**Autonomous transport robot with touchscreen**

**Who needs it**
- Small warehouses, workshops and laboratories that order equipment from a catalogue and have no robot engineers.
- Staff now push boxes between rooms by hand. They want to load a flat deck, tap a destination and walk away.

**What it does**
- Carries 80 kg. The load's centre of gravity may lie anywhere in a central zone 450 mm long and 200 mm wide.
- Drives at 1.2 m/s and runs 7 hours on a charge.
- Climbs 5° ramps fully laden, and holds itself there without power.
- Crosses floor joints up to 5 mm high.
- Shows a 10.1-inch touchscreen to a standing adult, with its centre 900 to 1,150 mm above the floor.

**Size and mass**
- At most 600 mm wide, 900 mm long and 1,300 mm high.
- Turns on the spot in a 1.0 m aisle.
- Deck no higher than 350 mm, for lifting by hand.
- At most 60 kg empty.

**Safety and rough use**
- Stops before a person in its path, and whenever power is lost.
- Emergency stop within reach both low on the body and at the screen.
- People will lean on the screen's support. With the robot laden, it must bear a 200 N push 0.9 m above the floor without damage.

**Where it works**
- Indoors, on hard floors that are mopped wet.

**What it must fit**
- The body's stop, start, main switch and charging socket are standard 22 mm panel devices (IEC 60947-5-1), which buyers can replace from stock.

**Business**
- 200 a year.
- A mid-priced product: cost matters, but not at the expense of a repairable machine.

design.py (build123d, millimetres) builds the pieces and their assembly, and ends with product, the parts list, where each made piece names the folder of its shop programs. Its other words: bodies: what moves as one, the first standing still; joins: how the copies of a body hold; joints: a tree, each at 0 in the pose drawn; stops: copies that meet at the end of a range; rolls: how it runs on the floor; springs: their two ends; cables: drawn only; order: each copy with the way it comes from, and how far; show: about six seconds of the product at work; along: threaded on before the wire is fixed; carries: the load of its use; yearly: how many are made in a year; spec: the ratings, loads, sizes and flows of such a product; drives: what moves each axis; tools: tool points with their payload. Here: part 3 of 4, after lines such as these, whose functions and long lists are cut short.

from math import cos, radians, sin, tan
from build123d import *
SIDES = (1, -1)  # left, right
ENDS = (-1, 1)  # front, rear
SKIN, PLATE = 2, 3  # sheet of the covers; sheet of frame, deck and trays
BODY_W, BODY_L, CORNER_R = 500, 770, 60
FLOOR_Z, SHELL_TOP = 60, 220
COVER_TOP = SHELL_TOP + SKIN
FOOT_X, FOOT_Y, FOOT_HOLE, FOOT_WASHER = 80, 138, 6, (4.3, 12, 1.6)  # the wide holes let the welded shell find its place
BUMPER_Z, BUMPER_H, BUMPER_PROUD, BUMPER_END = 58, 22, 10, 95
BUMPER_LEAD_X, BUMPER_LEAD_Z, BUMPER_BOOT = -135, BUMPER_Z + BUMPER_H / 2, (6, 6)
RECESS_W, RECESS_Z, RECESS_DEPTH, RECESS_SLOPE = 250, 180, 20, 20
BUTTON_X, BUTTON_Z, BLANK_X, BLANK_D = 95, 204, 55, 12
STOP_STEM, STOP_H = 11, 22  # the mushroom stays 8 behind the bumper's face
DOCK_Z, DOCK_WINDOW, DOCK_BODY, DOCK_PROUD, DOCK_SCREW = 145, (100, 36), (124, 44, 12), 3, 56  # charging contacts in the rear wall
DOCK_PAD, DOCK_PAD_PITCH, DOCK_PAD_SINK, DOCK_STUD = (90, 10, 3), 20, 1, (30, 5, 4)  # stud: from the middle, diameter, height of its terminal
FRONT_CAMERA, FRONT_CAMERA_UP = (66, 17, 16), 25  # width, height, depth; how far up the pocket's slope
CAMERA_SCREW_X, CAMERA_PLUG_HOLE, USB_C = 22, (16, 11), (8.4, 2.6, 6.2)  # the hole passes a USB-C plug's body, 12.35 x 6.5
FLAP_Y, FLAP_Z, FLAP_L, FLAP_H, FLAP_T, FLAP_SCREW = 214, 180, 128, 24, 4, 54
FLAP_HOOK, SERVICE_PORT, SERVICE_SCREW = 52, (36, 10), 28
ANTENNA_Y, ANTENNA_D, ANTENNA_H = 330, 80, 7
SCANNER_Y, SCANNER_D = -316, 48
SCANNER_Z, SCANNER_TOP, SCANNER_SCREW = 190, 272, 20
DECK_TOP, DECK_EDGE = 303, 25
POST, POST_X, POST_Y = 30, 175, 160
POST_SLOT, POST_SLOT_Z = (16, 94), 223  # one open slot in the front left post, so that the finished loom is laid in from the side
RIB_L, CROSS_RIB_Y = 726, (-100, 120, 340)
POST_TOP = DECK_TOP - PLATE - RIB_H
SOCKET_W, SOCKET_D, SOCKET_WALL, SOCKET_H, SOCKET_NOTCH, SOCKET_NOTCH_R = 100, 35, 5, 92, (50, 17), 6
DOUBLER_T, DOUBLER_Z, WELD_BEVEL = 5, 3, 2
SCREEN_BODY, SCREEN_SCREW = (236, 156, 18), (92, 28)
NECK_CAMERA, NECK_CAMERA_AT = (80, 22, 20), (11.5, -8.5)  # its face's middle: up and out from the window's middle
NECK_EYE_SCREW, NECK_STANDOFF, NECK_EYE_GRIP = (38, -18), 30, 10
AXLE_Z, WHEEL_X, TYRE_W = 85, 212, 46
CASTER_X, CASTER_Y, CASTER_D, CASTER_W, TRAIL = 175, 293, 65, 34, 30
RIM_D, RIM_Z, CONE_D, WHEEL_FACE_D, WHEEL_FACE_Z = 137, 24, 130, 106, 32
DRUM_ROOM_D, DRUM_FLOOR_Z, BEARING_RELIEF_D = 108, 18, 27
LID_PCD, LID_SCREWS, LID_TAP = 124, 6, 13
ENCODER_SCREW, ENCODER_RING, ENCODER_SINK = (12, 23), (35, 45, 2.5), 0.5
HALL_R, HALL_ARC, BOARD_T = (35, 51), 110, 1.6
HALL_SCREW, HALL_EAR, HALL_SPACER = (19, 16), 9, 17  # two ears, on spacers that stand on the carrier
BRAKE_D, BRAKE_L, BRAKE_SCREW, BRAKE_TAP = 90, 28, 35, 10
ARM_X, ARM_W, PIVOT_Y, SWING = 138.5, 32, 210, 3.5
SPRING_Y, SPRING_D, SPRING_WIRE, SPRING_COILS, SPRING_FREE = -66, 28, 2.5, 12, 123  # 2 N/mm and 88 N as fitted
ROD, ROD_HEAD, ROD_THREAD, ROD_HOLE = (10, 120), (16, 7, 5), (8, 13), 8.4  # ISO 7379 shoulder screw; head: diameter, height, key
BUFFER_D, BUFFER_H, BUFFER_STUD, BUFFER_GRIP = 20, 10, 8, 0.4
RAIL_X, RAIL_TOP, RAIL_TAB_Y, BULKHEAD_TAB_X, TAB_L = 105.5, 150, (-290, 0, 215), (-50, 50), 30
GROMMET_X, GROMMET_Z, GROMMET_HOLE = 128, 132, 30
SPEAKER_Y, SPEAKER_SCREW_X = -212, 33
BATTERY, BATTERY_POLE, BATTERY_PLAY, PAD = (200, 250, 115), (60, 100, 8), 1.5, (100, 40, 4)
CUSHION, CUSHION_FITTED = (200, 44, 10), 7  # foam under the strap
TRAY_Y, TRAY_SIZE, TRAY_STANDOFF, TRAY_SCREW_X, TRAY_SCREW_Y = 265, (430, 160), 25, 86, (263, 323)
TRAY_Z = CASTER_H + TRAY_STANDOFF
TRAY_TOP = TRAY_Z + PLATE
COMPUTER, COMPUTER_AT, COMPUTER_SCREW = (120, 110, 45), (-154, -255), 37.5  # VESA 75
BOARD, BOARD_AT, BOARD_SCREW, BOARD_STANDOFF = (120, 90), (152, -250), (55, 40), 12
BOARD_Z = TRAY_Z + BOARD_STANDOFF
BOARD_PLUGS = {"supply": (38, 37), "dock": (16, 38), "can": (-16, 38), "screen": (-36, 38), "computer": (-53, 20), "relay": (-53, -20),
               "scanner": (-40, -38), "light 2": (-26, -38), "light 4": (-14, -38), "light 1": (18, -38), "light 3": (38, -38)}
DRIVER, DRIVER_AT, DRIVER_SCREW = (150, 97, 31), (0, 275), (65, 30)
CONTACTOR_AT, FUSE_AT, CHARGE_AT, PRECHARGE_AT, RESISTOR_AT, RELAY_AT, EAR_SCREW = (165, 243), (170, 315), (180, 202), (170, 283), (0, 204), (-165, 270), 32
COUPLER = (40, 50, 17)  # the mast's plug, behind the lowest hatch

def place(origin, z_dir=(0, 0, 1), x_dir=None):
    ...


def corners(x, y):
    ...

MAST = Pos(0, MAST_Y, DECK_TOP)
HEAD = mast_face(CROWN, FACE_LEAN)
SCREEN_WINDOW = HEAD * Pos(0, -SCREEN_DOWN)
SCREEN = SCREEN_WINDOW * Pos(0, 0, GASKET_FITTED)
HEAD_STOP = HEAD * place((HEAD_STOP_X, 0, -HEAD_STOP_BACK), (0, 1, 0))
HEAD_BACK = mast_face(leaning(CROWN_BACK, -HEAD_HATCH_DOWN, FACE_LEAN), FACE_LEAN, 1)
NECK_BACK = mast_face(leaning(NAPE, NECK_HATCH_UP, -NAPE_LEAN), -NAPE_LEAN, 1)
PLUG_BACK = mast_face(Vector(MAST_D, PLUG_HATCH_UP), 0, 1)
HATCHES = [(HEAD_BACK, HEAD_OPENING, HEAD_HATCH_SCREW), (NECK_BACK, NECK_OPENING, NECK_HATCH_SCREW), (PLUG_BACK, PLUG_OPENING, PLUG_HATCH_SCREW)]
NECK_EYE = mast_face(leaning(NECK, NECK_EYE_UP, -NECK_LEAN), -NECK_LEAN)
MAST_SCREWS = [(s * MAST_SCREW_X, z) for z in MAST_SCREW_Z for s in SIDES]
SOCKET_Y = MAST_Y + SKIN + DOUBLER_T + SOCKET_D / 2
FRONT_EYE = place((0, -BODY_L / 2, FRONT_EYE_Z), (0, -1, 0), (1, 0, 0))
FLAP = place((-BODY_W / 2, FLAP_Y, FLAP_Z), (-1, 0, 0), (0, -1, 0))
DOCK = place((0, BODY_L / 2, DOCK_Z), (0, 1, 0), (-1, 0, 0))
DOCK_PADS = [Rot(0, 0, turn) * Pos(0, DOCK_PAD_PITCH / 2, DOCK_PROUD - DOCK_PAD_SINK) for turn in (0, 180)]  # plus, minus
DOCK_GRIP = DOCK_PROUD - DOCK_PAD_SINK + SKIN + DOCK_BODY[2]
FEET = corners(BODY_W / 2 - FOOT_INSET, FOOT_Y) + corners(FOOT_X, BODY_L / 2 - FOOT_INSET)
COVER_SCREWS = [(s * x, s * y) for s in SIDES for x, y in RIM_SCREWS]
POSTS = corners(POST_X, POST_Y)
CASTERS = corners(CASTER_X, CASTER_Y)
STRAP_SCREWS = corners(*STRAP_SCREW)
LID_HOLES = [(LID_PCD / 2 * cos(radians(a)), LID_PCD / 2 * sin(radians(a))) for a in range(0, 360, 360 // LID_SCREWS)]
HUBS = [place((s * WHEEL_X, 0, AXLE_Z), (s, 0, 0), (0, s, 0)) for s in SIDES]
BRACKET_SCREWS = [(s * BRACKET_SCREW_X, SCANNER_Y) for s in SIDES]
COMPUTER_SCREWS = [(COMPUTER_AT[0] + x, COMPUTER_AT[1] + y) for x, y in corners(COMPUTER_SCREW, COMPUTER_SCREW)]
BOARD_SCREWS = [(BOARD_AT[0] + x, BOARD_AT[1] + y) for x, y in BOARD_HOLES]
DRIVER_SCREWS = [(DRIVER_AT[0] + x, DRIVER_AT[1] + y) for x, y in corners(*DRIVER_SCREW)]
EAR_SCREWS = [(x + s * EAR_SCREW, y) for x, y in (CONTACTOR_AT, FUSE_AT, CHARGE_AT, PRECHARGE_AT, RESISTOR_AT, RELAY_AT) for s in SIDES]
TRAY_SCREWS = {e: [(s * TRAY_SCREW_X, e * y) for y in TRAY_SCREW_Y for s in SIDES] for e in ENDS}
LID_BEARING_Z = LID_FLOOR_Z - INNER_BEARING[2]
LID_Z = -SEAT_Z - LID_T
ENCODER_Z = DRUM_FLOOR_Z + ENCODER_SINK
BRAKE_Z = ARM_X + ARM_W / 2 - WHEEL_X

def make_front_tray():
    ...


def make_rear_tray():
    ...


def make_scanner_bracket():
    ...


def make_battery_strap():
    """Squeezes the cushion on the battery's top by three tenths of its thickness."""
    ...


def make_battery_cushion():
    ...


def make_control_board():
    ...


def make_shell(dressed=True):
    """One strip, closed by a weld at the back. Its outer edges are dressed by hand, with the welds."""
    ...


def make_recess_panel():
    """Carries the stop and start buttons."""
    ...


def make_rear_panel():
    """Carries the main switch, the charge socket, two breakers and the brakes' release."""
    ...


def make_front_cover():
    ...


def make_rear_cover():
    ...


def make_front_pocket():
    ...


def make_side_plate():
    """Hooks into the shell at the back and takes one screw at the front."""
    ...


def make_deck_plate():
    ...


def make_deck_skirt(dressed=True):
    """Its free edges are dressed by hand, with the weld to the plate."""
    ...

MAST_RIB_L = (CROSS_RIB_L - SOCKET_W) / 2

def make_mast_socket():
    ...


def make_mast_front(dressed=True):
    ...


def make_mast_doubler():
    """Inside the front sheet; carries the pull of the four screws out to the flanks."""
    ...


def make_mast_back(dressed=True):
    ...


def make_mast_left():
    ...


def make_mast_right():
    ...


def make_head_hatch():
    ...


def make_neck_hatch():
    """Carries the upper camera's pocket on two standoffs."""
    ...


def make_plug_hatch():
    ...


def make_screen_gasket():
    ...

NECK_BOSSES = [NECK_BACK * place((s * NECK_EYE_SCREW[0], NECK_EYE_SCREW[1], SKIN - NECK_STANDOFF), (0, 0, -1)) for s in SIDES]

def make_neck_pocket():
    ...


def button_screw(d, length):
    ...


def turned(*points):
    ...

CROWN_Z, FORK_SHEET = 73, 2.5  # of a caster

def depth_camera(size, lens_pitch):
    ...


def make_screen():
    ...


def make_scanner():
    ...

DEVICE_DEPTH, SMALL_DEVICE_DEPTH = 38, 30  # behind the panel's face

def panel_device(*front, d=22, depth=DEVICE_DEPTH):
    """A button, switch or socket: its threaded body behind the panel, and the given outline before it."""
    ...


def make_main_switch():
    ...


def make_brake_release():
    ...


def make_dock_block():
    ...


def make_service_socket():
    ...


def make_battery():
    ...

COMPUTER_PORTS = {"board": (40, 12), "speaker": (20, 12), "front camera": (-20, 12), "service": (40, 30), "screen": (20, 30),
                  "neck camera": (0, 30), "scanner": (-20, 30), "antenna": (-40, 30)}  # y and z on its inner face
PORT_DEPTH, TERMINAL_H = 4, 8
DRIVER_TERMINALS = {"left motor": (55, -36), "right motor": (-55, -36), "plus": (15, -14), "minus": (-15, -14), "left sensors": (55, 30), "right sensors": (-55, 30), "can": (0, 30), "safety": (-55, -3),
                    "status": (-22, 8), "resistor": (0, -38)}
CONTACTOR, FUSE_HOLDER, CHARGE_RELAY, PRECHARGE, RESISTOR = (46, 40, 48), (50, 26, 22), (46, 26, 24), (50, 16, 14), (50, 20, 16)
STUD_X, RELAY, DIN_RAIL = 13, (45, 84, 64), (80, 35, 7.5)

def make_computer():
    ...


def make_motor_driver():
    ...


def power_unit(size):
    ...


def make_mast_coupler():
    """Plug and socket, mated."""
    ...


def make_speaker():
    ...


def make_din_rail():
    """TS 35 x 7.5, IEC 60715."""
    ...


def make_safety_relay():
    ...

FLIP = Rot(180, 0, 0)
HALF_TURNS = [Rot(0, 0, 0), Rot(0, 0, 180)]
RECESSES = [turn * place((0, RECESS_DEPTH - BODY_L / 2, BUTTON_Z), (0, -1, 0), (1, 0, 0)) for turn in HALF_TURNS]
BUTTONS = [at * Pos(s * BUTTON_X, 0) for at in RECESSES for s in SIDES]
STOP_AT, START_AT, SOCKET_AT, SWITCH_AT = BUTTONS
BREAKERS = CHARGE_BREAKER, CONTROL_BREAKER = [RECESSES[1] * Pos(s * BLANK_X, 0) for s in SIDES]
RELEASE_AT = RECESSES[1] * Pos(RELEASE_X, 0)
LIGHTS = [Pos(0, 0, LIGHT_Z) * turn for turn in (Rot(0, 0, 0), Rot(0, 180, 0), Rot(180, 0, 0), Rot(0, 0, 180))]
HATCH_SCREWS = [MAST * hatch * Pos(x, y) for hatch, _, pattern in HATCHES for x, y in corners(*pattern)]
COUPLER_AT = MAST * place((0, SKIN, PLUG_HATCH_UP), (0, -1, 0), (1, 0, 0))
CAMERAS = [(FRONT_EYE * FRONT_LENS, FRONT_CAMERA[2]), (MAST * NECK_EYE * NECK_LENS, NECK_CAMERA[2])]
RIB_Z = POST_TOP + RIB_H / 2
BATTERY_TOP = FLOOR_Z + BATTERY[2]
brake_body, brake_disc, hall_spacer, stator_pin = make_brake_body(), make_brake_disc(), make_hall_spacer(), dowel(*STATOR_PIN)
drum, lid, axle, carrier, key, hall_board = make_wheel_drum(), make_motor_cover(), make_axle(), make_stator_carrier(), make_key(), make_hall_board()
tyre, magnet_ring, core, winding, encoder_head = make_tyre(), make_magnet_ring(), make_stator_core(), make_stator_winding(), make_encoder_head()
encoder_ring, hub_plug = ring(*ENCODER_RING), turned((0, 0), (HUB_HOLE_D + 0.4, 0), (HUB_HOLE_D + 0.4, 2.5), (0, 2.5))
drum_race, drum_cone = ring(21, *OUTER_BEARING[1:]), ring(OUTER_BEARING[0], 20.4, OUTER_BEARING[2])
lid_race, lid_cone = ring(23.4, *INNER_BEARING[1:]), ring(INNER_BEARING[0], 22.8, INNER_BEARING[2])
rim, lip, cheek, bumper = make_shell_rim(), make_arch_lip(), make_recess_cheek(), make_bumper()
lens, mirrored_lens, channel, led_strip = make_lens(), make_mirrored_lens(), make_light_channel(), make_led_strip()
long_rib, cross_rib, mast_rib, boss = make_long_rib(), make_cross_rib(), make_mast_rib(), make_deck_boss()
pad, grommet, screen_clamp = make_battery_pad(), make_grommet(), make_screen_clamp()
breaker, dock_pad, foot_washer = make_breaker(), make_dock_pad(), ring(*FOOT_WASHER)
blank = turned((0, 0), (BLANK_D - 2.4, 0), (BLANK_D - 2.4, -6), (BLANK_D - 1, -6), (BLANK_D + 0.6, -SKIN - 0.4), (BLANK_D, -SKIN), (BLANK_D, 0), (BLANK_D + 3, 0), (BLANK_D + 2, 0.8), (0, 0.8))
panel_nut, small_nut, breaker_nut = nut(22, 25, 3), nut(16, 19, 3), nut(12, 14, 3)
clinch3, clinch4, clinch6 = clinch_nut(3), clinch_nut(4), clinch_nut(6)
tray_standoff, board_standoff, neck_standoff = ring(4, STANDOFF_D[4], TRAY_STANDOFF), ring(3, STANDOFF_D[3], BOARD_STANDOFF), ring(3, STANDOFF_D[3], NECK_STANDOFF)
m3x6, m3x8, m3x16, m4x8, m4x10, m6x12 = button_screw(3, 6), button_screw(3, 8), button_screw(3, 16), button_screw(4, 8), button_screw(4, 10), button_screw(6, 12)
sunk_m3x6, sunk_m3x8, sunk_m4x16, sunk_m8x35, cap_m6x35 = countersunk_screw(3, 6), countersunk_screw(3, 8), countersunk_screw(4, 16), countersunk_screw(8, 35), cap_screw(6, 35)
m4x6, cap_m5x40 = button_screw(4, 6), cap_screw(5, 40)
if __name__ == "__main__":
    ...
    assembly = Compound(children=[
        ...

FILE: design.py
        *[hub * drum for hub in HUBS],  # Wheel drum
        *[hub * tyre for hub in HUBS],  # Tyre
        *[hub * magnet_ring for hub in HUBS],  # Magnet ring

        *[hub * Pos(0, 0, ENCODER_Z - ENCODER_RING[2]) * encoder_ring for hub in HUBS],  # Encoder ring
        *[hub * Pos(0, 0, WHEEL_FACE_Z - 3.5) * hub_plug for hub in HUBS],  # Hub plug
        *[hub * Pos(0, 0, DRUM_FLOOR_Z) * drum_race for hub in HUBS],  # Drum bearing outer ring
        *[hub * Pos(0, 0, DRUM_FLOOR_Z) * drum_cone for hub in HUBS],  # Drum bearing inner ring
        *[hub * lid for hub in HUBS],  # Motor cover
        *[hub * Pos(0, 0, LID_BEARING_Z) * lid_race for hub in HUBS],  # Cover bearing outer ring
        *[hub * Pos(0, 0, LID_BEARING_Z) * lid_cone for hub in HUBS],  # Cover bearing inner ring
        *[hub * Pos(x, y, LID_Z) * FLIP * sunk_m4x16 for hub in HUBS for x, y in LID_HOLES],  # Motor screw
        *[hub * brake_body for hub in HUBS],  # Brake body
        *[hub * brake_disc for hub in HUBS],  # Brake disc
        *[hub * Pos(e * BRAKE_SCREW, 0, BRAKE_Z - ARM_W) * FLIP * cap_m5x40 for hub in HUBS for e in ENDS],  # Brake screw

        Pos(0, 0, FLOOR_Z) * make_battery(),  # Battery-1
        *[place((s * BATTERY[0] / 2, 0, (FLOOR_Z + RAIL_TOP) / 2), (s, 0, 0), (0, 1, 0)) * pad for s in SIDES],  # Battery pad
        Pos(0, 0, BATTERY_TOP + CUSHION_FITTED - CUSHION[2]) * Rot(0, 0, 90) * make_battery_cushion(),  # Battery cushion-1
        Pos(0, 0, FLOOR_Z) * make_battery_strap(),  # Battery strap-1
        *[Pos(x, y, FLOOR_Z + SKIN) * m4x8 for x, y in STRAP_SCREWS],  # Strap screw
        Pos(0, SPEAKER_Y, FLOOR_Z) * make_speaker(),  # Speaker-1
        *[Pos(s * SPEAKER_SCREW_X, SPEAKER_Y, FLOOR_Z + 3) * m3x6 for s in SIDES],  # Speaker screw

        Pos(0, -TRAY_Y, TRAY_Z) * make_front_tray(),  # Front tray-1
        Pos(0, TRAY_Y, TRAY_Z) * make_rear_tray(),  # Rear tray-1
        *[Pos(x, y, TRAY_TOP) * m4x10 for e in ENDS for x, y in TRAY_SCREWS[e]],  # Tray screw
        *[Pos(x, y, TRAY_Z) * FLIP * clinch4 for x, y in BRACKET_SCREWS + EAR_SCREWS],  # Tray nut
        *[Pos(x, y, TRAY_Z) * FLIP * m4x8 for x, y in COMPUTER_SCREWS + DRIVER_SCREWS],  # Unit screw
        *[Pos(x, y, z) * m4x8 for holes, z in ((BRACKET_SCREWS, TRAY_TOP + SKIN), (EAR_SCREWS[:-2], TRAY_TOP + 3), (EAR_SCREWS[-2:], TRAY_TOP + 1)) for x, y in holes],  # Ear screw
        Pos(*COMPUTER_AT, TRAY_TOP) * make_computer(),  # Computer-1
        *[Pos(x, y, TRAY_Z) * board_standoff for x, y in BOARD_SCREWS],  # Board standoff
        Pos(*BOARD_AT, BOARD_Z) * make_control_board(),  # Control board-1
        *[Pos(x, y, BOARD_Z + BOARD_T) * m3x6 for x, y in BOARD_SCREWS],  # Board screw
        Pos(0, SCANNER_Y, TRAY_TOP) * make_scanner_bracket(),  # Scanner bracket-1
        Pos(0, SCANNER_Y, SCANNER_Z) * make_scanner(),  # Laser scanner-1
        *[Pos(s * SCANNER_SCREW, SCANNER_Y + s * SCANNER_SCREW, SCANNER_Z - SKIN) * FLIP * m3x6 for s in SIDES],  # Scanner screw
        Pos(*DRIVER_AT, TRAY_TOP) * make_motor_driver(),  # Motor driver-1
        Pos(*CONTACTOR_AT, TRAY_TOP) * power_unit(CONTACTOR),  # Contactor-1
        Pos(*FUSE_AT, TRAY_TOP) * power_unit(FUSE_HOLDER),  # Main fuse-1
        Pos(*CHARGE_AT, TRAY_TOP) * power_unit(CHARGE_RELAY),  # Charge relay-1
        Pos(*PRECHARGE_AT, TRAY_TOP) * power_unit(PRECHARGE),  # Precharge resistor-1
        Pos(*RESISTOR_AT, TRAY_TOP) * power_unit(RESISTOR),  # Braking resistor-1
        Pos(*RELAY_AT, TRAY_TOP) * make_din_rail(),  # DIN rail-1
        Pos(*RELAY_AT, TRAY_TOP) * make_safety_relay(),  # Safety relay-1

        Location() * make_shell(),  # Shell-1
        *[turn * Pos(0, 0, SHELL_TOP - SKIN) * rim for turn in HALF_TURNS],  # Shell rim
        *[place((s * (BODY_W / 2 - SKIN), 0, AXLE_Z), (s, 0, 0), (0, s, 0)) * lip for s in SIDES],  # Arch lip
        Pos(0, -BODY_L / 2) * make_recess_panel(),  # Recess panel-1
        HALF_TURNS[1] * Pos(0, -BODY_L / 2) * make_rear_panel(),  # Rear panel-1
        *[turn * place((s * (RECESS_W + SKIN) / 2, SKIN - BODY_L / 2, SHELL_TOP), (1, 0, 0), (0, 1, 0)) * cheek for turn in HALF_TURNS for s in SIDES],  # Recess cheek
        *[Pos(x, y, FLOOR_Z + SKIN) * clinch4 for x, y in FEET],  # Foot nut
        *[Pos(x, y, FLOOR_Z - PLATE) * FLIP * foot_washer for x, y in FEET],  # Foot washer
        *[Pos(x, y, FLOOR_Z - PLATE - FOOT_WASHER[2]) * FLIP * m4x10 for x, y in FEET],  # Foot screw
        *[Pos(x, y, SHELL_TOP - SKIN) * FLIP * clinch3 for x, y in COVER_SCREWS],  # Rim nut
        *[at * bumper for at in (Pos(0, 0, BUMPER_Z), Pos(0, 0, BUMPER_Z + BUMPER_H) * FLIP)],  # Bumper
        *[at * channel for at in LIGHTS],  # Light channel
        *[at * led_strip for at in LIGHTS],  # LED strip
        *[turn * lens for turn in HALF_TURNS],  # Lens
        *[turn * mirrored_lens for turn in HALF_TURNS],  # Mirrored lens
        STOP_AT * panel_device((28, 0), (28, 4), (22, 5), (22, STOP_STEM), (0, STOP_STEM)),  # Stop button-1
        STOP_AT * turned((0, STOP_STEM), (34, STOP_STEM), (40, STOP_STEM + 2), (40, STOP_H - 3), (37, STOP_H - 1.5), (20, STOP_H - 0.3), (0, STOP_H)),  # Stop mushroom-1
        START_AT * panel_device((25, 0), (25, 1), (22, 2.5), (17, 2.5), (17, 1), (15, 1), (15, 2), (0, 2)),  # Start button-1
        SOCKET_AT * panel_device((28, 0), (28, 3), (18, 3), (18, -10), (0, -10)),  # Charge socket-1
        SWITCH_AT * make_main_switch(),  # Main switch-1
        *[at * Pos(0, 0, -SKIN) * FLIP * panel_nut for at in BUTTONS],  # Panel nut
        *[RECESSES[0] * Pos(s * BLANK_X, 0) * blank for s in SIDES],  # Blanking plug
        *[at * breaker for at in BREAKERS],  # Breaker
        *[at * breaker_nut for at in BREAKERS],  # Breaker nut
        RELEASE_AT * make_brake_release(),  # Brake release-1
        DOCK * make_dock_block(),  # Dock block-1
        *[DOCK * at * dock_pad for at in DOCK_PADS],  # Dock pad
        *[DOCK * Pos(s * DOCK_SCREW, 0) * m3x8 for s in SIDES],  # Dock screw
        FRONT_EYE * make_front_pocket(),  # Front pocket-1
        CAMERAS[0][0] * depth_camera(FRONT_CAMERA, 19),  # Front camera-1
        *[at * Pos(s * CAMERA_SCREW_X, 0, -depth - 3) * FLIP * m3x6 for at, depth in CAMERAS for s in SIDES],  # Camera screw
        FLAP * Pos(0, 0, -SKIN) * make_service_socket(),  # Service socket-1
        *[FLAP * Pos(s * SERVICE_SCREW, 0) * m3x8 for s in SIDES],  # Socket screw
        FLAP * make_side_plate(),  # Side plate-1
        FLAP * Pos(FLAP_SCREW, 0, -SKIN) * FLIP * clinch3,  # Side plate nut-1
        FLAP * Pos(FLAP_SCREW, 0, FLAP_T) * sunk_m3x8,  # Side plate screw-1

        Pos(0, 0, SHELL_TOP) * make_front_cover(),  # Front cover-1
        Pos(0, 0, SHELL_TOP) * make_rear_cover(),  # Rear cover-1
        *[Pos(x, y, COVER_TOP) * sunk_m3x6 for x, y in COVER_SCREWS],  # Cover screw
        Pos(0, ANTENNA_Y, COVER_TOP) * turned((0, -12), (16, -12), (16, 0), (ANTENNA_D - 8, 0), (ANTENNA_D, ANTENNA_H - 2), (ANTENNA_D - 4, ANTENNA_H), (0, ANTENNA_H)),  # Antenna-1
        *[at * Pos(0, 0, -SKIN) * FLIP * small_nut for at in (Pos(0, ANTENNA_Y, COVER_TOP), MAST * HEAD_STOP, RELEASE_AT)],  # Small panel nut

        Pos(0, 0, DECK_TOP - PLATE) * make_deck_plate(),  # Deck plate-1
        Pos(0, 0, DECK_TOP - DECK_EDGE) * make_deck_skirt(),  # Deck skirt-1
        *[Pos(s * POST_X, 0, RIB_Z) * Rot(0, 0, 90) * long_rib for s in SIDES],  # Long rib
        *[Pos(0, y, RIB_Z) * cross_rib for y in CROSS_RIB_Y],  # Cross rib
        *[Pos(s * (SOCKET_W + MAST_RIB_L) / 2, SOCKET_Y, RIB_Z) * mast_rib for s in SIDES],  # Mast rib
        *[Pos(x, y, POST_TOP) * boss for x, y in POSTS],  # Deck boss
        Pos(0, SOCKET_Y, POST_TOP) * make_mast_socket(),  # Mast socket-1
        *[Pos(x, y, DECK_TOP) * sunk_m8x35 for x, y in POSTS],  # Deck screw

        MAST * make_mast_front(),  # Mast front-1
        MAST * place((0, SKIN + DOUBLER_T, 0), (0, -1, 0), (1, 0, 0)) * make_mast_doubler(),  # Mast doubler-1
        MAST * make_mast_back(),  # Mast back-1
        MAST * make_mast_left(),  # Mast left side-1
        MAST * make_mast_right(),  # Mast right side-1
        *[MAST * place((x, 0, z), (0, -1, 0)) * button_screw(4, 12) for x, z in MAST_SCREWS],  # Mast screw
        MAST * SCREEN_WINDOW * make_screen_gasket(),  # Screen gasket-1
        MAST * SCREEN * make_screen(),  # Touchscreen-1
        *[MAST * SCREEN * turn * Pos(0, 0, -SCREEN_BODY[2]) * screen_clamp for turn in HALF_TURNS],  # Screen clamp
        *[MAST * SCREEN * Pos(x, y, -SCREEN_BODY[2] - SKIN) * FLIP * m4x8 for x, y in corners(*SCREEN_SCREW)],  # Screen screw
        MAST * HEAD_STOP * panel_device((20, 0), (20, 5), (14, 6), (14, 11), (21, 13), (21, 20), (18, 22), (0, 22.5), d=16, depth=SMALL_DEVICE_DEPTH),  # Head stop button-1
        MAST * HEAD_BACK * make_head_hatch(),  # Head hatch-1
        MAST * NECK_BACK * make_neck_hatch(),  # Neck hatch-1
        MAST * PLUG_BACK * make_plug_hatch(),  # Plug hatch-1
        COUPLER_AT * make_mast_coupler(),  # Mast coupler-1
        *[at * Pos(0, 0, -SKIN) * FLIP * clinch3 for at in HATCH_SCREWS],  # Hatch nut
        *[at * Pos(0, 0, SKIN) * m3x6 for at in HATCH_SCREWS],  # Hatch screw
        *[MAST * at * Pos(0, 0, -NECK_STANDOFF) * neck_standoff for at in NECK_BOSSES],  # Neck standoff
        *[MAST * at * Pos(0, 0, NECK_EYE_GRIP) * m3x16 for at in NECK_BOSSES],  # Pocket screw
        MAST * NECK_EYE * make_neck_pocket(),  # Neck pocket-1
        CAMERAS[1][0] * depth_camera(NECK_CAMERA, 18),  # Neck camera-1
    ])


# ---------------------------------------------------------------- product

WHITE, DARK, BLACK, ZINC = "#eeeeec paint", "#2b2d2b paint", "#1b1b1b paint", "zinc steel"
STEEL, SHEET, PROFILE, BAR = "mild steel S235", "aluminium 5052-H32", "aluminium 6063-T6", "aluminium 6061-T6"
HANDS = ("left", "right")
CORNERS = ("front left", "front right", "rear left", "rear right")


def made(names, material, finish, **more):
    return {name: {"folder": name.lower().replace(" ", "_"), "material": material, "finish": finish, **more} for name in names}


def standard(size, *names, **more):
    return {name: {"bought": size, **more} for name in names}


def unit(name, material, finish, grams, *threads, **more):
    return {"bought": name, "material": material, "finish": finish, "grams": grams, **({"threads": list(threads)} if threads else {}), **more}


def thread(d, pitch, z0, z1, at=(0, 0), male=False):
    return {"male": male, "d": d, "pitch": pitch, "from": [*at, z0], "to": [*at, z1]}


def each(name, *numbers):
    return [f"{name}-{k}" for k in numbers]


def span(name, count, first=1):
    return each(name, *range(first, first + count))


CASTER = "swivel caster 65 x 34, polyurethane, double ball race, 100 kg"
MOTOR = "frameless outer-rotor motor 24 V 200 W, 27 slots, 30 magnets, 6 N m"
ENCODER = "magnetic ring encoder 4096 counts, 5 V"
BRAKE = "spring-applied brake 10 N m with dust cover, coil 24 V 10 W, held at 2.5 W, shuts in 50 ms"
CONTACTS = "charging contact block for a dock, two pads, 15 A"
STOP = "emergency stop button 22 mm, two NC contacts, 24 V"
M22, M16 = thread(22, 1, 0, -13, male=True), thread(16, 1, 0, -12, male=True)

PIECES = {
    **made(["Base plate", "Rail", "Bulkhead", "Rear bulkhead", "Caster beam", "Pivot fork", "Post", "Cable post", "Post cap"], STEEL, BLACK),
    **made(["Axle clamp"], "structural steel S355", ZINC),
    **made(["Wheel spring"], "spring steel", "blackened steel"),
    **made(["Spring guide"], "acetal (POM)", "black plastic"),
    **made(["Pivot pin", "Axle"], "steel C45", "blackened steel"),
    **made(["Swing arm", "Stator carrier"], BAR, "aluminium"),
    **made(["Wheel drum"], BAR, "aluminium", inside=DARK),  # only the hollows between the spokes are dark
    **made(["Motor cover"], BAR, "black anodised aluminium"),
    **made(["Hall board", "Control board"], "FR4", "green plastic"),
    **made(["Front tray", "Rear tray", "Scanner bracket", "Battery strap", "Screen clamp"], SHEET, "aluminium"),
    **made(["Battery pad"], "rubber EPDM", "black rubber"),
    **made(["Battery cushion", "Screen gasket"], "foam", "black rubber"),
    **made(["Shell", "Shell rim", "Arch lip", "Recess panel", "Rear panel", "Recess cheek", "Mast front", "Mast doubler", "Mast back", "Mast left side", "Mast right side", "Head hatch", "Neck hatch", "Plug hatch"], SHEET, WHITE),
    **made(["Front cover", "Rear cover", "Wheel housing", "Housing wall"], SHEET, BLACK),
    **made(["Deck plate", "Deck skirt"], SHEET, DARK),
    **made(["Long rib", "Cross rib", "Mast rib", "Mast socket"], PROFILE, DARK),
    **made(["Deck boss"], BAR, DARK),
    **made(["Lens", "Mirrored lens"], "acrylic", "#ffb9a8 plastic"),
    **made(["Light channel"], "PA12", "white plastic"),
    **made(["Front pocket", "Neck pocket", "Side plate"], "PA12", WHITE),

    # The screws of the motors, brakes, axle clamps, casters, deck and mast go in with medium thread locker.
    **standard("ISO7380 M3x6", "Speaker screw", "Board screw", "Scanner screw", "Camera screw", "Hatch screw", "Hall screw", finish=ZINC),
    **standard("ISO7380 M3x8", "Encoder screw", "Socket screw", "Dock screw", finish=ZINC),
    **standard("ISO7380 M3x16", "Pocket screw", finish=ZINC),
    **standard("ISO7380 M4x6", "Housing screw", finish=ZINC),
    **standard("ISO7380 M4x8", "Strap screw", "Unit screw", "Ear screw", "Screen screw", finish=ZINC),
    **standard("ISO7380 M4x10", "Tray screw", "Foot screw", finish=ZINC),
    **standard("ISO7380 M4x12", "Mast screw", finish=ZINC),
    **standard("ISO7380 M6x12", "Caster screw"),
    **standard("ISO4762 M5x40", "Brake screw"),
    **standard("ISO4762 M6x35", "Clamp screw"),
    **standard("ISO10642 M3x6", "Cover screw", finish=ZINC),
    **standard("ISO10642 M3x8", "Side plate screw", finish=ZINC),
    **standard("ISO10642 M4x16", "Motor screw"),
    **standard("ISO10642 M8x35", "Deck screw"),
    **standard("ISO2338 3x6", "Stator pin"),
    **standard("ISO2338 6x14", "Axle pin"),
    **standard("ISO7040 M8", "Rod nut", finish=ZINC),
    **standard("CLINCH M3", "Rim nut", "Side plate nut", "Hatch nut"),
    **standard("CLINCH M4", "Tray nut", "Foot nut", "Strap nut"),
    **standard("CLINCH M6", "Caster nut"),
    **standard(f"STANDOFF M4x{TRAY_STANDOFF}", "Tray standoff"),
    **standard(f"STANDOFF M3x{BOARD_STANDOFF}", "Board standoff"),
    **standard(f"STANDOFF M3x{NECK_STANDOFF}", "Neck standoff"),
    **standard("DIN6799 9", "Pin clip"),
    **standard("BEARING 6002", "Drum bearing outer ring", "Drum bearing inner ring"),
    **standard("BEARING 6003", "Cover bearing outer ring", "Cover bearing inner ring"),

    "Foot washer": unit("thick washer DIN 7349 M4, 4.3 x 12 x 1.6", STEEL, ZINC, 1.2),
    "Post grommet": unit("oval rubber grommet for a 16 x 94 slot in a 3 mm wall", "rubber EPDM", "black rubber", 4),
    "Key": unit("parallel key DIN 6885 A 6 x 6 x 12", "steel C45", "steel", 3),
    "Pivot bush": unit("flanged plain bush 12 x 14 x 13, dry-running polymer, bore E10 once pressed in", "acetal (POM)", "#3a3a3a plastic", 1),
    "Droop buffer": unit(f"rubber buffer {BUFFER_D} x {BUFFER_H} with a steel stud M6", "rubber NR", "black rubber", 10, thread(6, 1, 0, -BUFFER_STUD, male=True)),
    "Bump buffer": unit(f"rubber ring buffer {BUFFER_D} x {BUFFER_H} for a {ROD[0]} mm rod, 80 Shore A", "rubber NR", "black rubber", 3),
    "Spring rod": unit(f"shoulder screw ISO 7379 {ROD[0]} x {ROD[1]}, M8", "alloy steel 42CrMo4", "blackened steel", 89, thread(ROD_THREAD[0], 1.25, 0, -ROD_THREAD[1], male=True)),
    "Hall spacer": unit(f"hexagon spacer M3 x {HALL_SPACER}, male and female", "brass C360", "nickel", 3, thread(3, 0.5, 0, -6, male=True), thread(3, 0.5, HALL_SPACER, HALL_SPACER - 7)),
    "Grommet": unit("rubber grommet for a 30 mm hole in 3 mm sheet", "rubber EPDM", "black rubber", 3),
    "Blanking plug": unit("blanking plug 12 mm", "LDPE", "#eeeeec plastic", 1),
    "Hub plug": unit("sealing cap 19 x 2.5", "rubber NBR", "#2b2d2b plastic", 1),
    "Panel nut": unit("panel nut M22 x 1", "brass C360", "nickel", 4, thread(22, 1, 0, 3)),
    "Small panel nut": unit("panel nut M16 x 1", "brass C360", "nickel", 3, thread(16, 1, 0, 3)),
    "Breaker nut": unit("panel nut M12 x 1", "brass C360", "nickel", 1.4, thread(12, 1, 0, 3)),
    "DIN rail": unit("mounting rail TS 35 x 7.5, 80 long", "galvanised steel DX51D", ZINC, 28),
    "Caster plate": unit(CASTER, STEEL, BLACK, 190),
    "Caster fork": unit(CASTER, STEEL, BLACK, 170),
    "Caster bolt": unit(CASTER, STEEL, ZINC, 25),
    "Caster wheel": unit(CASTER, "TPU", "#202020 plastic", 115),
    "Tyre": unit("solid rubber tyre 170 x 46 for a 6.5-inch hub motor", "rubber NR", "black rubber", 440),
    "Stator core": unit(MOTOR, "electrical steel M400-50A", "steel", 560),
    "Stator winding": unit(MOTOR, "copper", "copper", 260),
    "Magnet ring": unit(MOTOR, STEEL, "nickel", 450),  # NdFeB magnets in a steel ring, drawn as one
    "Brake body": unit(BRAKE, STEEL, "blackened steel", 720, *(thread(5, 0.8, BRAKE_Z, BRAKE_Z + BRAKE_TAP, (e * BRAKE_SCREW, 0)) for e in ENDS)),
    "Brake disc": unit(BRAKE, "bakelite", "#3a2f2a plastic", 30),
    "Encoder head": unit(ENCODER, "PBT-GF30", "black plastic", 3),
    "Encoder ring": unit(ENCODER, "stainless steel 430", "#3a2f2a plastic", 7),
    "Battery": unit("LiFePO4 battery 25.6 V 25 Ah, 50 A, with protection board, thermistor, CAN gauge and keyed plug-in poles", "ABS V0", "#1f4f9a plastic", 6000),
    "Computer": unit("fanless vehicle computer 24 V 25 W with wide-range input, Wi-Fi and audio amplifier", PROFILE, "black anodised aluminium", 650, *(thread(4, 0.7, 0, 7, p) for p in corners(COMPUTER_SCREW, COMPUTER_SCREW))),
    "Motor driver": unit("two-channel servo driver 24 V, 15 A rated and 30 A peak a channel, CAN, with logic supply, quick-stop and safe-torque-off inputs, ready and encoder outputs and a braking chopper", PROFILE, "#30343a paint", 430, *(thread(4, 0.7, 0, 7, p) for p in corners(*DRIVER_SCREW))),
    "Contactor": unit("DC contactor 60 A with mirror contact, wide-range coil 24 V 3 W with suppressor", "PBT-GF30 V0", "black plastic", 190),
    "Main fuse": unit("MIDI fuse 40 A 32 V in its holder", "PBT-GF30 V0", "black plastic", 45),
    "Breaker": unit("thermal circuit breaker 10 A 32 V, push to reset", "PBT-GF30 V0", "black plastic", 15, thread(12, 1, 0, 7, male=True)),
    "Precharge resistor": unit("resistor 47 ohm 25 W in an aluminium case", PROFILE, "aluminium", 25),
    "Braking resistor": unit("resistor 3.3 ohm 50 W in an aluminium case, 500 W for 2 s", PROFILE, "aluminium", 35),
    "Charge relay": unit("relay 20 A 32 V, coil 24 V 1 W with suppressor", "PBT-GF30 V0", "black plastic", 40),
    "Dock block": unit(CONTACTS, "PA6-GF30", "black plastic", 70, *(thread(3, 0.5, -SKIN, -SKIN - 8, (s * DOCK_SCREW, 0)) for s in SIDES)),
    "Dock pad": unit(CONTACTS, "brass C260", "nickel", 27),
    "Brake release": unit("key switch 16 mm, two changeover contacts, 24 V 3 A", "zinc", "nickel", 25, M16),
    "Mast coupler": unit("in-line connector, 24 poles, shielded, keyed and latching, 3 A 50 V", "PBT-GF30 V0", "black plastic", 45),
    "Safety relay": unit("configurable vehicle safety relay 24 V 3 W, wide-range, for two stop channels, two 8k2 edges, a scanner and six signals, with speed and ramp monitoring of two encoders, "
                         "manual or automatic restart by input, four safe outputs and four to select fields", "PA6 V0", "#e6c200 plastic", 250),
    "Speaker": unit("box speaker 4 ohm 3 W", "ABS", "black plastic", 40),
    "Laser scanner": unit("2D laser scanner 270 deg, 20 m, 12 V 4 W, 70 ms, Ethernet, 16 fields chosen by four inputs, two field outputs", "PC", "#1c0f0f plastic", 150, *(thread(3, 0.5, 0, 8, (s * SCANNER_SCREW, s * SCANNER_SCREW)) for s in SIDES)),
    **{name: unit(f"depth camera {size[0]} x {size[1]}, USB 5 V 2 W", BAR, finish, grams, *(thread(3, 0.5, -size[2], 5 - size[2], (s * CAMERA_SCREW_X, 0)) for s in SIDES), inside="#c8ccd0 plastic")
       for name, size, finish, grams in (("Front camera", FRONT_CAMERA, "black plastic", 30), ("Neck camera", NECK_CAMERA, "#55585a plastic", 50))},
    "Touchscreen": unit("10.1-inch touch panel 1280 x 800, 12 V 8 W, Ethernet", "glass", "#161616 plastic", 750, *(thread(4, 0.7, -SCREEN_BODY[2], 8 - SCREEN_BODY[2], p) for p in corners(*SCREEN_SCREW))),
    "Stop button": unit(STOP, "PA6", "#3c3c3c plastic", 30, M22),
    "Stop mushroom": unit(STOP, "PA6", "#c0281e plastic", 10),
    "Head stop button": unit("emergency stop button 16 mm, two NC contacts, 24 V", "PA6", "#a01414 plastic", 15, M16),
    "Start button": unit("push button 22 mm, momentary, 24 V", "stainless steel 304", "#4a4650 paint", 30, M22),
    "Main switch": unit("battery switch 22 mm, 50 A 32 V", "PA6-GF30", "#c0281e plastic", 45, M22),
    "Charge socket": unit("charge socket 22 mm, touch-proof, two poles and a drive inhibit, 10 A", "zinc", "nickel", 30, M22),
    "Service socket": unit("twin USB panel socket 5 V", "PVC", "black plastic", 20, *(thread(3, 0.5, 0, -8, (s * SERVICE_SCREW, 0)) for s in SIDES)),
    "Antenna": unit("Wi-Fi puck antenna 80 mm", "ASA", "black plastic", 60, M16),
    "LED strip": unit("self-adhesive LED strip 7 x 3, red, constant current, 24 V 1.5 W", "PVC", "#ff5040 plastic", 5),
    "Bumper": unit("self-adhesive safety edge 22 x 10, 8k2, made to length", "rubber EPDM", "#2c2c2c plastic", 190),
}

ARM_PARTS = {"Swing arm": 1, "Pivot bush": 2, "Axle pin": 1, "Axle clamp": 1, "Clamp screw": 4, "Brake body": 1, "Brake screw": 2, "Axle": 1, "Key": 1, "Stator carrier": 1, "Stator pin": 1, "Stator core": 1,
             "Stator winding": 1, "Hall spacer": 2, "Hall board": 1, "Hall screw": 2, "Encoder head": 1, "Encoder screw": 2, "Drum bearing inner ring": 1, "Cover bearing inner ring": 1}
WHEEL_PARTS = {"Wheel drum": 1, "Tyre": 1, "Magnet ring": 1, "Encoder ring": 1, "Hub plug": 1, "Motor cover": 1, "Motor screw": LID_SCREWS, "Brake disc": 1, "Drum bearing outer ring": 1, "Cover bearing outer ring": 1}


def of_side(k, *names):
    """The copies of these pieces in the left (1) or right (2) drive."""
    counts = ARM_PARTS | WHEEL_PARTS
    return [copy for name in names for copy in span(name, counts.get(name, 1), counts.get(name, 1) * (k - 1) + 1)]


BODIES, JOINTS = {"chassis": []}, []
for k, (hand, s) in enumerate(zip(HANDS, SIDES), 1):
    BODIES[f"{hand} arm"] = of_side(k, *ARM_PARTS)
    BODIES[f"{hand} wheel"] = of_side(k, *WHEEL_PARTS)
    # The floor sets the arm's angle: it leaves 0 only where the floor under its wheel lies above or below that under the casters.
    JOINTS += [{"name": f"{hand} suspension", "type": "hinge", "on": "chassis", "moves": f"{hand} arm", "at": [s * ARM_X, PIVOT_Y, AXLE_Z], "axis": [1, 0, 0], "range": [-SWING, SWING]},
               {"name": f"{hand} wheel", "type": "hinge", "on": f"{hand} arm", "moves": f"{hand} wheel", "at": [s * WHEEL_X, 0, AXLE_Z], "axis": [1, 0, 0]}]
for k, (corner, (x, y)) in enumerate(zip(CORNERS, CASTERS), 1):
    BODIES[f"{corner} fork"] = [f"Caster fork-{k}", f"Caster bolt-{k}"]
    BODIES[f"{corner} roller"] = [f"Caster wheel-{k}"]
    JOINTS += [{"name": f"{corner} swivel", "type": "hinge", "on": "chassis", "moves": f"{corner} fork", "at": [x, y, CROWN_Z + 6], "axis": [0, 0, 1]},
               {"name": f"{corner} roller", "type": "hinge", "on": f"{corner} fork", "moves": f"{corner} roller", "at": [x, y - TRAIL, CASTER_D / 2], "axis": [1, 0, 0]}]


def joined(how, these, those):
    return [[a, b, how] for a in these for b in those]


def paired(how, these, those):
    """Shares the first copies out evenly among the second."""
    return [[a, those[k * len(those) // len(these)], how] for k, a in enumerate(these)]


ALL_POSTS = ["Cable post-1", *span("Post", 3)]
BULKHEADS, BEAMS, PANELS = ["Bulkhead-1", "Rear bulkhead-1"], span("Caster beam", 2), ["Recess panel-1", "Rear panel-1"]
ALL_LENSES = ["Lens-1", "Mirrored lens-1", "Mirrored lens-2", "Lens-2"]
MAST_SIDES = ["Mast left side-1", "Mast right side-1"]
JOINS = [
    # Frame: MIG fillets, stitched
    *joined("weld", span("Rail", 2) + BULKHEADS + span("Pivot fork", 2) + ALL_POSTS, ["Base plate-1"]),
    *joined("weld", BULKHEADS + BEAMS, span("Rail", 2)), *paired("weld", ALL_POSTS, BULKHEADS), *paired("weld", span("Post cap", 4), ALL_POSTS),
    *joined("weld", span("Pivot fork", 2), ["Rear bulkhead-1"]),
    # Shell, deck, mast and wheel housings: TIG, ground flush where it shows or bears; the same flap wheel breaks the outer edges before the powder
    *joined("weld", span("Shell rim", 2) + span("Arch lip", 2) + PANELS + span("Recess cheek", 4), ["Shell-1"]),
    *paired("weld", span("Recess cheek", 4), PANELS), *paired("weld", span("Wheel housing", 2), span("Housing wall", 2)),
    *joined("weld", ["Deck skirt-1", "Mast socket-1"] + span("Long rib", 2) + span("Cross rib", 3) + span("Mast rib", 2) + span("Deck boss", 4), ["Deck plate-1"]),
    *joined("weld", span("Cross rib", 3), span("Long rib", 2)), *paired("weld", span("Mast rib", 2), span("Long rib", 2)), *joined("weld", span("Mast rib", 2), ["Mast socket-1"]),
    *paired("weld", each("Deck boss", 1, 3, 2, 4), span("Long rib", 2)),
    *joined("weld", MAST_SIDES, ["Mast front-1", "Mast back-1", "Mast doubler-1"]), [*MAST_SIDES, "weld"], ["Mast doubler-1", "Mast front-1", "weld"],
    # Clinch parts and plugs
    *paired("press", span("Caster nut", 16), BEAMS), *paired("press", span("Tray standoff", 8), BEAMS),
    *joined("press", span("Tray nut", 2) + span("Board standoff", 6), ["Front tray-1"]), *joined("press", span("Tray nut", 12, 3), ["Rear tray-1"]),
    *joined("press", span("Foot nut", 8) + ["Side plate nut-1"], ["Shell-1"]), *paired("press", span("Rim nut", 10), span("Shell rim", 2)),
    *joined("press", span("Hatch nut", 12), ["Mast back-1"]), *joined("press", span("Neck standoff", 2), ["Neck hatch-1"]),
    *joined("snap", span("Blanking plug", 2), ["Recess panel-1"]), *paired("snap", span("Grommet", 4), BULKHEADS),
    ["Post grommet-1", "Cable post-1", "snap"], *joined("press", span("Strap nut", 4), ["Base plate-1"]),
    # Suspension and motors; the bearings' outer rings also get retaining compound, and the tyres are stretched on as well as bonded
    *paired("press", span("Pivot bush", 4), span("Swing arm", 2)), *paired("press", span("Pivot pin", 2), span("Pivot fork", 2)), *paired("snap", span("Pin clip", 2), span("Pivot pin", 2)),
    *(join for how, one, other in (("press", "Axle pin", "Swing arm"), ("press", "Bump buffer", "Spring rod"),
                                   ("press", "Key", "Axle"), ("press", "Stator carrier", "Axle"), ("press", "Stator core", "Stator carrier"), ("press", "Stator pin", "Stator carrier"),
                                   ("press", "Drum bearing outer ring", "Wheel drum"), ("press", "Cover bearing outer ring", "Motor cover"), ("glue", "Magnet ring", "Wheel drum"), ("glue", "Encoder ring", "Wheel drum"),
                                   ("press", "Hub plug", "Wheel drum"), ("glue", "Tyre", "Wheel drum")) for join in paired(how, span(one, 2), span(other, 2))),
    # Acrylic adhesive for the channels and the front pocket; transfer tape for the rest, so that a lens lifts off to change its strip. Neither is drawn
    *joined("glue", span("Bumper", 2) + span("Light channel", 4) + ["Front pocket-1"], ["Shell-1"]), *paired("glue", span("LED strip", 4), span("Light channel", 4)), *paired("glue", ALL_LENSES, span("Light channel", 4)),

    *paired("glue", span("Battery pad", 2), span("Rail", 2)), ["Battery cushion-1", "Battery strap-1", "glue"], ["Screen gasket-1", "Mast front-1", "glue"], ["Mast coupler-1", "Mast front-1", "glue"],
    ["Safety relay-1", "DIN rail-1", "snap"],
]


# ---------------------------------------------------------------- order of assembly

ABOVE, BELOW, AHEAD, BEHIND = (0, 0, 1), (0, 0, -1), (0, -1, 0), (0, 1, 0)


def out_of(location, way=1):
    return tuple(round(way * v, 4) for v in Plane(location).z_dir)


def put(copies, way=None, travel=20):
    step = {"put": [copies] if isinstance(copies, str) else copies}
    return {**step, "from": list(way), "travel": travel} if way else step


def led(copy, location, *moves):
    """Several straight moves outward, each given along the axes of that place."""
    return {"put": [copy], "path": [[round(v, 2) for v in (location * Pos(move)).position - location.position] for move in moves]}


def group(name, *steps):
    return {"group": name, "steps": list(steps)}


def caster_steps(k):
    return [put([f"Caster {part}-{k}" for part in ("plate", "fork", "bolt", "wheel")], BELOW, 40), put(span("Caster screw", 4, 4 * k - 3), BELOW, 30)]


def drive_steps(k, s):
    """The arm slides back through the rear bulkhead and is pinned; the motor, with its brake, comes up from below onto the dowel; last the rod draws the spring down."""
    hand, out, back = HANDS[k - 1], (s, 0, 0), (-s, 0, 0)
    own = lambda *names: of_side(k, *names)
    return [
        group(f"{hand} stator", put(own("Stator carrier")), put(own("Stator pin"), (0, s, 0)), put(own("Stator core", "Stator winding"), back, 40), put(own("Hall spacer"), back, 30),
              put(own("Hall board"), back), put(own("Hall screw"), back), put(own("Encoder head"), out), put(own("Encoder screw"), out)),
        group(f"{hand} axle", put(own("Axle")), put(own("Key"), BELOW), put(f"@{hand} stator", out, 55)),
        group(f"{hand} motor cover", put(own("Motor cover")), put(own("Cover bearing outer ring", "Cover bearing inner ring"), out)),
        group(f"{hand} motor", put(own("Wheel drum")), put(own("Drum bearing outer ring", "Drum bearing inner ring"), back, 55), put(own("Encoder ring"), back, 45),
              put(own("Magnet ring"), back, 40), put(own("Tyre"), back, 50), put(f"@{hand} axle", back, 55), put(f"@{hand} motor cover", back, 75),
              put(own("Motor screw"), back), put(own("Hub plug"), out), put(own("Brake body", "Brake disc"), back, 60)),
        group(f"{hand} swing arm", put(own("Swing arm")), put(f"Pivot bush-{2 * k - 1}", (1, 0, 0)), put(f"Pivot bush-{2 * k}", (-1, 0, 0)), put(own("Axle pin"), ABOVE)),
        group(f"{hand} rod", put(own("Spring rod")), put(own("Spring guide"), BELOW, 140), put(own("Bump buffer"), BELOW, 80)),
        group(f"{hand} housing", put(own("Housing wall")), put(own("Wheel housing"), out)),
        put(own("Droop buffer"), ABOVE), led(f"@{hand} swing arm", Location(), (0, -60, 0), (0, 0, 120)), put(own("Pivot pin"), out, 60), put(own("Pin clip"), ABOVE, 30),
        put(f"@{hand} motor", BELOW, 130), put(own("Axle clamp"), BELOW, 40), put(own("Clamp screw"), ABOVE, 40), put(own("Brake screw"), back, 70),
        put(own("Wheel spring"), ABOVE, 80), put(f"@{hand} rod", ABOVE, 140), put(own("Rod nut"), BELOW),
        put(f"@{hand} housing", ABOVE, 130), put(each("Housing screw", k, k + 2), ABOVE),
    ]


def light_steps(k, x, y):
    out = (x / abs(x), y / abs(y), 0)
    return [group(f"light {k}", put(f"Light channel-{k}"), put(f"LED strip-{k}", out)), put(f"@light {k}", (-out[0], -out[1], 0), 60), put(ALL_LENSES[k - 1], out)]


# Clinch nuts and standoffs are pressed, unplated, into the bare single sheets, where punch and anvil reach both sides.
# Each weldment is then welded, and coated with its threads plugged, before anything is screwed or stuck to it.
ORDER = [
    *(group(f"post {k}", put(name), put(f"Post cap-{k}", ABOVE)) for k, name in enumerate(ALL_POSTS, 1)),
    *(group(f"beam {k}", put(f"Caster beam-{k}"), put(span("Caster nut", 8, 8 * k - 7), ABOVE), put(span("Tray standoff", 4, 4 * k - 3), BELOW, 30)) for k in (1, 2)),
    put("Base plate-1"), put(span("Strap nut", 4), BELOW), put(span("Rail", 2), ABOVE, 50), put(BULKHEADS, ABOVE, 110), put("@beam 1", ABOVE, 90), put("@beam 2", ABOVE, 90),
    *(put(f"@post {k}", ABOVE, 120) for k in range(1, 5)), put(span("Pivot fork", 2), ABOVE, 110),
    put(span("Grommet", 2), AHEAD), put(span("Grommet", 2, 3), BEHIND), put("Post grommet-1", (-1, 0, 0)),
    *(step for k in range(1, 5) for step in caster_steps(k)),
    *drive_steps(1, 1), *drive_steps(2, -1),
    put("Battery pad-1", (-1, 0, 0)), put("Battery pad-2", (1, 0, 0)), put("Battery-1", ABOVE, 170),
    group("strap", put("Battery strap-1"), put("Battery cushion-1", BELOW, 120)), put("@strap", ABOVE, 130), put(span("Strap screw", 4), ABOVE),
    put("Speaker-1", ABOVE, 110), put(span("Speaker screw", 2), ABOVE),
    group("scanner", put("Scanner bracket-1"), put("Laser scanner-1", ABOVE), put(span("Scanner screw", 2), BELOW)),
    group("front tray", put("Front tray-1"), put(span("Tray nut", 2) + span("Board standoff", 6), BELOW), put("Computer-1", ABOVE), put(span("Unit screw", 4), BELOW),
          put("Control board-1", ABOVE), put(span("Board screw", 6), ABOVE), put("@scanner", ABOVE), put(span("Ear screw", 2), ABOVE)),
    group("rear tray", put("Rear tray-1"), put(span("Tray nut", 12, 3), BELOW), put(["Motor driver-1", "Contactor-1", "Main fuse-1", "Charge relay-1", "Precharge resistor-1", "Braking resistor-1", "DIN rail-1"], ABOVE),
          put(span("Unit screw", 4, 5), BELOW), put(span("Ear screw", 12, 3), ABOVE), put("Safety relay-1", ABOVE)),
    put("@front tray", ABOVE, 180), put("@rear tray", ABOVE, 180), put(span("Tray screw", 8), ABOVE),
    group("front eye", put("Front pocket-1"), put("Front camera-1", out_of(CAMERAS[0][0]), 35), put(span("Camera screw", 2), out_of(CAMERAS[0][0], -1))),
    *(group(f"rim {k}", put(f"Shell rim-{k}"), put(span("Rim nut", 5, 5 * k - 4), BELOW)) for k in (1, 2)),
    group("shell", put("Shell-1"), put(span("Foot nut", 8), ABOVE), put("Side plate nut-1", (1, 0, 0)),
          put("Arch lip-1", (-1, 0, 0)), put("Arch lip-2", (1, 0, 0)), put("Recess panel-1", BEHIND), put("Rear panel-1", AHEAD),
          put(span("Recess cheek", 4), ABOVE, 50), put("@rim 1", ABOVE), put("@rim 2", ABOVE),
          put("Service socket-1", (1, 0, 0), 60), put(span("Socket screw", 2), (-1, 0, 0)), put(["Dock block-1", *span("Dock pad", 2)], AHEAD, 30), put(span("Dock screw", 2), BEHIND),
          led("Side plate-1", FLAP, (4.5, 0, 0), (0, 0, 20)), put("Side plate screw-1", (-1, 0, 0)),
          *(step for k, (x, y) in enumerate(CASTERS, 1) for step in light_steps(k, x, y)),
          put(["Stop button-1", "Stop mushroom-1"], AHEAD, 55), put(["Start button-1", *span("Blanking plug", 2)], AHEAD, 55),
          put(["Main switch-1", "Charge socket-1", "Brake release-1"], BEHIND, 55), put("Small panel nut-3", AHEAD, 40), put(span("Breaker", 2), AHEAD, 30), put(span("Breaker nut", 2), BEHIND),
          put(span("Panel nut", 2), BEHIND, 45), put(span("Panel nut", 2, 3), AHEAD, 45), put("@front eye", BEHIND, 40),
          put("Bumper-1", AHEAD, 300), put("Bumper-2", BEHIND, 300)),
    put("@shell", ABOVE, 230), put(span("Foot washer", 8), BELOW), put(span("Foot screw", 8), BELOW),
    group("cover", put("Rear cover-1"), put("Antenna-1", ABOVE), put("Small panel nut-1", BELOW)),
    put("@cover", ABOVE, 80), put("Front cover-1", ABOVE, 80), put(span("Cover screw", 10), ABOVE),
    group("deck", put("Deck plate-1"), put(span("Long rib", 2), BELOW), put(span("Deck boss", 4), ABOVE, 30), put("Mast socket-1", ABOVE, 30),
          put(span("Cross rib", 3) + span("Mast rib", 2), BELOW, 30), put("Deck skirt-1", ABOVE, 130)),
    put("@deck", ABOVE, 40), put(span("Deck screw", 4), ABOVE, 40),
    group("neck eye", put("Neck pocket-1"), put("Neck camera-1", out_of(CAMERAS[1][0]), 45), put(span("Camera screw", 2, 3), out_of(CAMERAS[1][0], -1))),
    group("neck hatch", put("Neck hatch-1"), put(span("Neck standoff", 2), out_of(NECK_BACK), 35),
          put("@neck eye", out_of(NECK_BACK, -1), 30), put(span("Pocket screw", 2), out_of(NECK_BACK, -1), 30)),
    group("mast back", put("Mast back-1"), *(put(span("Hatch nut", 4, 4 * k + 1), out_of(hatch, -1)) for k, (hatch, _, _) in enumerate(HATCHES))),
    group("mast", put("Mast front-1"), put("Mast doubler-1", BEHIND), put("Mast left side-1", BEHIND, 140), put("Mast right side-1", BEHIND, 140), put("@mast back", BEHIND, 100),
          put("Mast coupler-1", BEHIND, 50),
          put("Head stop button-1", out_of(HEAD_STOP), 40), led("Small panel nut-2", HEAD, (0, -40, 0), (0, 0, 60)),
          put("Screen gasket-1", out_of(HEAD)), put("Touchscreen-1", out_of(HEAD), 30),
          *(led(f"Screen clamp-{k}", HEAD, (0, 0, -19), (-s * 30, 0, 0), (0, 0, -40)) for k, s in enumerate(SIDES, 1)), put(span("Screen screw", 4), out_of(HEAD_BACK), 40),
          put("Head hatch-1", out_of(HEAD_BACK)), put(span("Hatch screw", 4), out_of(HEAD_BACK)), put("@neck hatch", out_of(NECK_BACK), 60), put(span("Hatch screw", 4, 5), out_of(NECK_BACK))),
    put("@mast", ABOVE, 100), put(span("Mast screw", 4), AHEAD), put("Plug hatch-1", BEHIND), put(span("Hatch screw", 4, 9), BEHIND),
]


# ---------------------------------------------------------------- harness

def cable(d, finish, *points, on_arm=None):
    """A cable from corner to corner, bent at a little over three diameters. on_arm: the arm that carries its first corners, and how many."""
    points = [Vector(p) for p in points]
    ways = [(b - a).normalized() for a, b in zip(points, points[1:])]
    marks = [(0, points[0], ways[0])]
    for k, (before, after) in enumerate(zip(ways, ways[1:]), 1):
        reach = 3.3 * d * tan(radians(before.get_angle(after) / 2))
        marks += [(k, points[k] - before * reach, before), (k, points[k] + after * reach, after)]
    marks.append((len(ways), points[-1], ways[-1]))
    body = lambda k: on_arm[0] if on_arm and k < on_arm[1] else "chassis"
    return {"d": d, "finish": finish, "through": [[body(k), [round(v, 2) for v in point], [round(v, 3) for v in way]] for k, point, way in marks]}


def spots(location, *points):
    return [(location * Pos(p)).position for p in points]


def rise(point, z):
    """Up from a terminal to that height."""
    return [point, (point[0], point[1], z)]


def drop(point, z):
    return rise(point, z)[::-1]


def lane(side, k, *ys):
    """Points on one of eight lanes round the inside of the grommets of that side; lane 8 is their middle."""
    r = 8 if k < 8 else 0
    return [(side * (GROMMET_X + r * cos(radians(45 * k))), y, GROMMET_Z + r * sin(radians(45 * k))) for y in ys]


SWERVE = [(0, 120, 0), (0, -8, 12), (15, SPRING_Y + 20, 34), (15, SPRING_Y - 20, 34), (0, -150, 0)]  # inward, y, up


def trunk(side, k, start, end):
    """A lane from one bay to the other: over the swing arm's travel, and inward past its spring."""
    (x, _, z), = lane(side, k, 0)
    middle = [(x - side * inward, y, z + up) for inward, y, up in SWERVE]
    return [(x, start, z), *middle[::1 if start > end else -1], (x, end, z)]


def plug(name, shift=0):
    return (BOARD_AT[0] + BOARD_PLUGS[name][0] + shift, BOARD_AT[1] + BOARD_PLUGS[name][1], BOARD_Z + BOARD_T)


def port(name, x):
    """From x into one of the computer's ports."""
    y, z = COMPUTER_AT[1] + COMPUTER_PORTS[name][0], TRAY_TOP + COMPUTER_PORTS[name][1]
    return [(x, y, z), (COMPUTER_AT[0] + COMPUTER[0] / 2 - PORT_DEPTH, y, z)]


def terminal(name, shift=0):
    return (DRIVER_AT[0] + DRIVER_TERMINALS[name][0] + shift, DRIVER_AT[1] + DRIVER_TERMINALS[name][1], TRAY_TOP + DRIVER[2] + TERMINAL_H)


def power_stud(at, size, side, shift=0):
    return (at[0] + side * STUD_X, at[1] + shift, TRAY_TOP + size[2] + TERMINAL_H)


def pole(side, shift=0):
    return (side * BATTERY_POLE[0] + shift, BATTERY_POLE[1], BATTERY_TOP + BATTERY_POLE[2])


def relay(column, y):
    return (RELAY_AT[0] + 9 * column, RELAY_AT[1] + y, TRAY_TOP + RELAY[2])


def behind(device, across, length, up=0):
    """Away from the terminals of a device in a recess."""
    depth = DEVICE_DEPTH if device in BUTTONS else SMALL_DEVICE_DEPTH
    return spots(device, (across, up, -depth), (across, up, -depth - length))


def dock_lead(k, length):
    return spots(DOCK * DOCK_PADS[k], *((-DOCK_STUD[0], 0, -DOCK_GRIP - DOCK_STUD[2] - z) for z in (0, length)))


def coil_lead(at, size, side, length):
    """Out of the flank of a contactor or relay."""
    return [(at[0] + side * (size[0] / 2 + x), at[1], TRAY_TOP + size[2] - 8) for x in (0, length)]


def by_the_mast(d, finish, start, x, across, up, end, skip=0):
    """Two cables: past the neck's camera and down to the coupler; and from there through the socket, under the deck and down the front left post."""
    neck = spots(MAST * NECK_BACK, (-x, 70, -22), (-x, -48, -22))[skip:]
    lead, under, y = x - 45 * x / abs(x), RIB_Z + 0.8 * up, -POST_Y + across
    low, high = (POST_SLOT_Z + way * (POST_SLOT[1] / 2 - 12 + up) for way in (-1, 1))
    above, top, foot, below = spots(COUPLER_AT, *((lead, v, -COUPLER[2] / 2) for v in (200, COUPLER[1] / 2, -COUPLER[1] / 2, -COUPLER[1] / 2 - 10)))
    return [cable(d, finish, *start, *neck, above, top),
            cable(d, finish, foot, below, (lead, SOCKET_Y + 5, DECK_TOP + SOCKET_H + 10), (lead, SOCKET_Y, under), (lead, -210 - lead / 2, under), (70, y, under), (100 + up, y, under), (135, y, high),
                  (POST_X + up, y, high), (POST_X + up, y, low), (135, y, low), *end)]


def bumper_lead(end, z):
    inner = end * (BODY_L / 2 - 20)
    return [(BUMPER_LEAD_X, end * (BODY_L / 2 - BUMPER_BOOT[1]), BUMPER_LEAD_Z), (BUMPER_LEAD_X, inner, BUMPER_LEAD_Z), (BUMPER_LEAD_X, inner, z)]


PHASE_D = 2.4  # a single core of 1.5 mm2
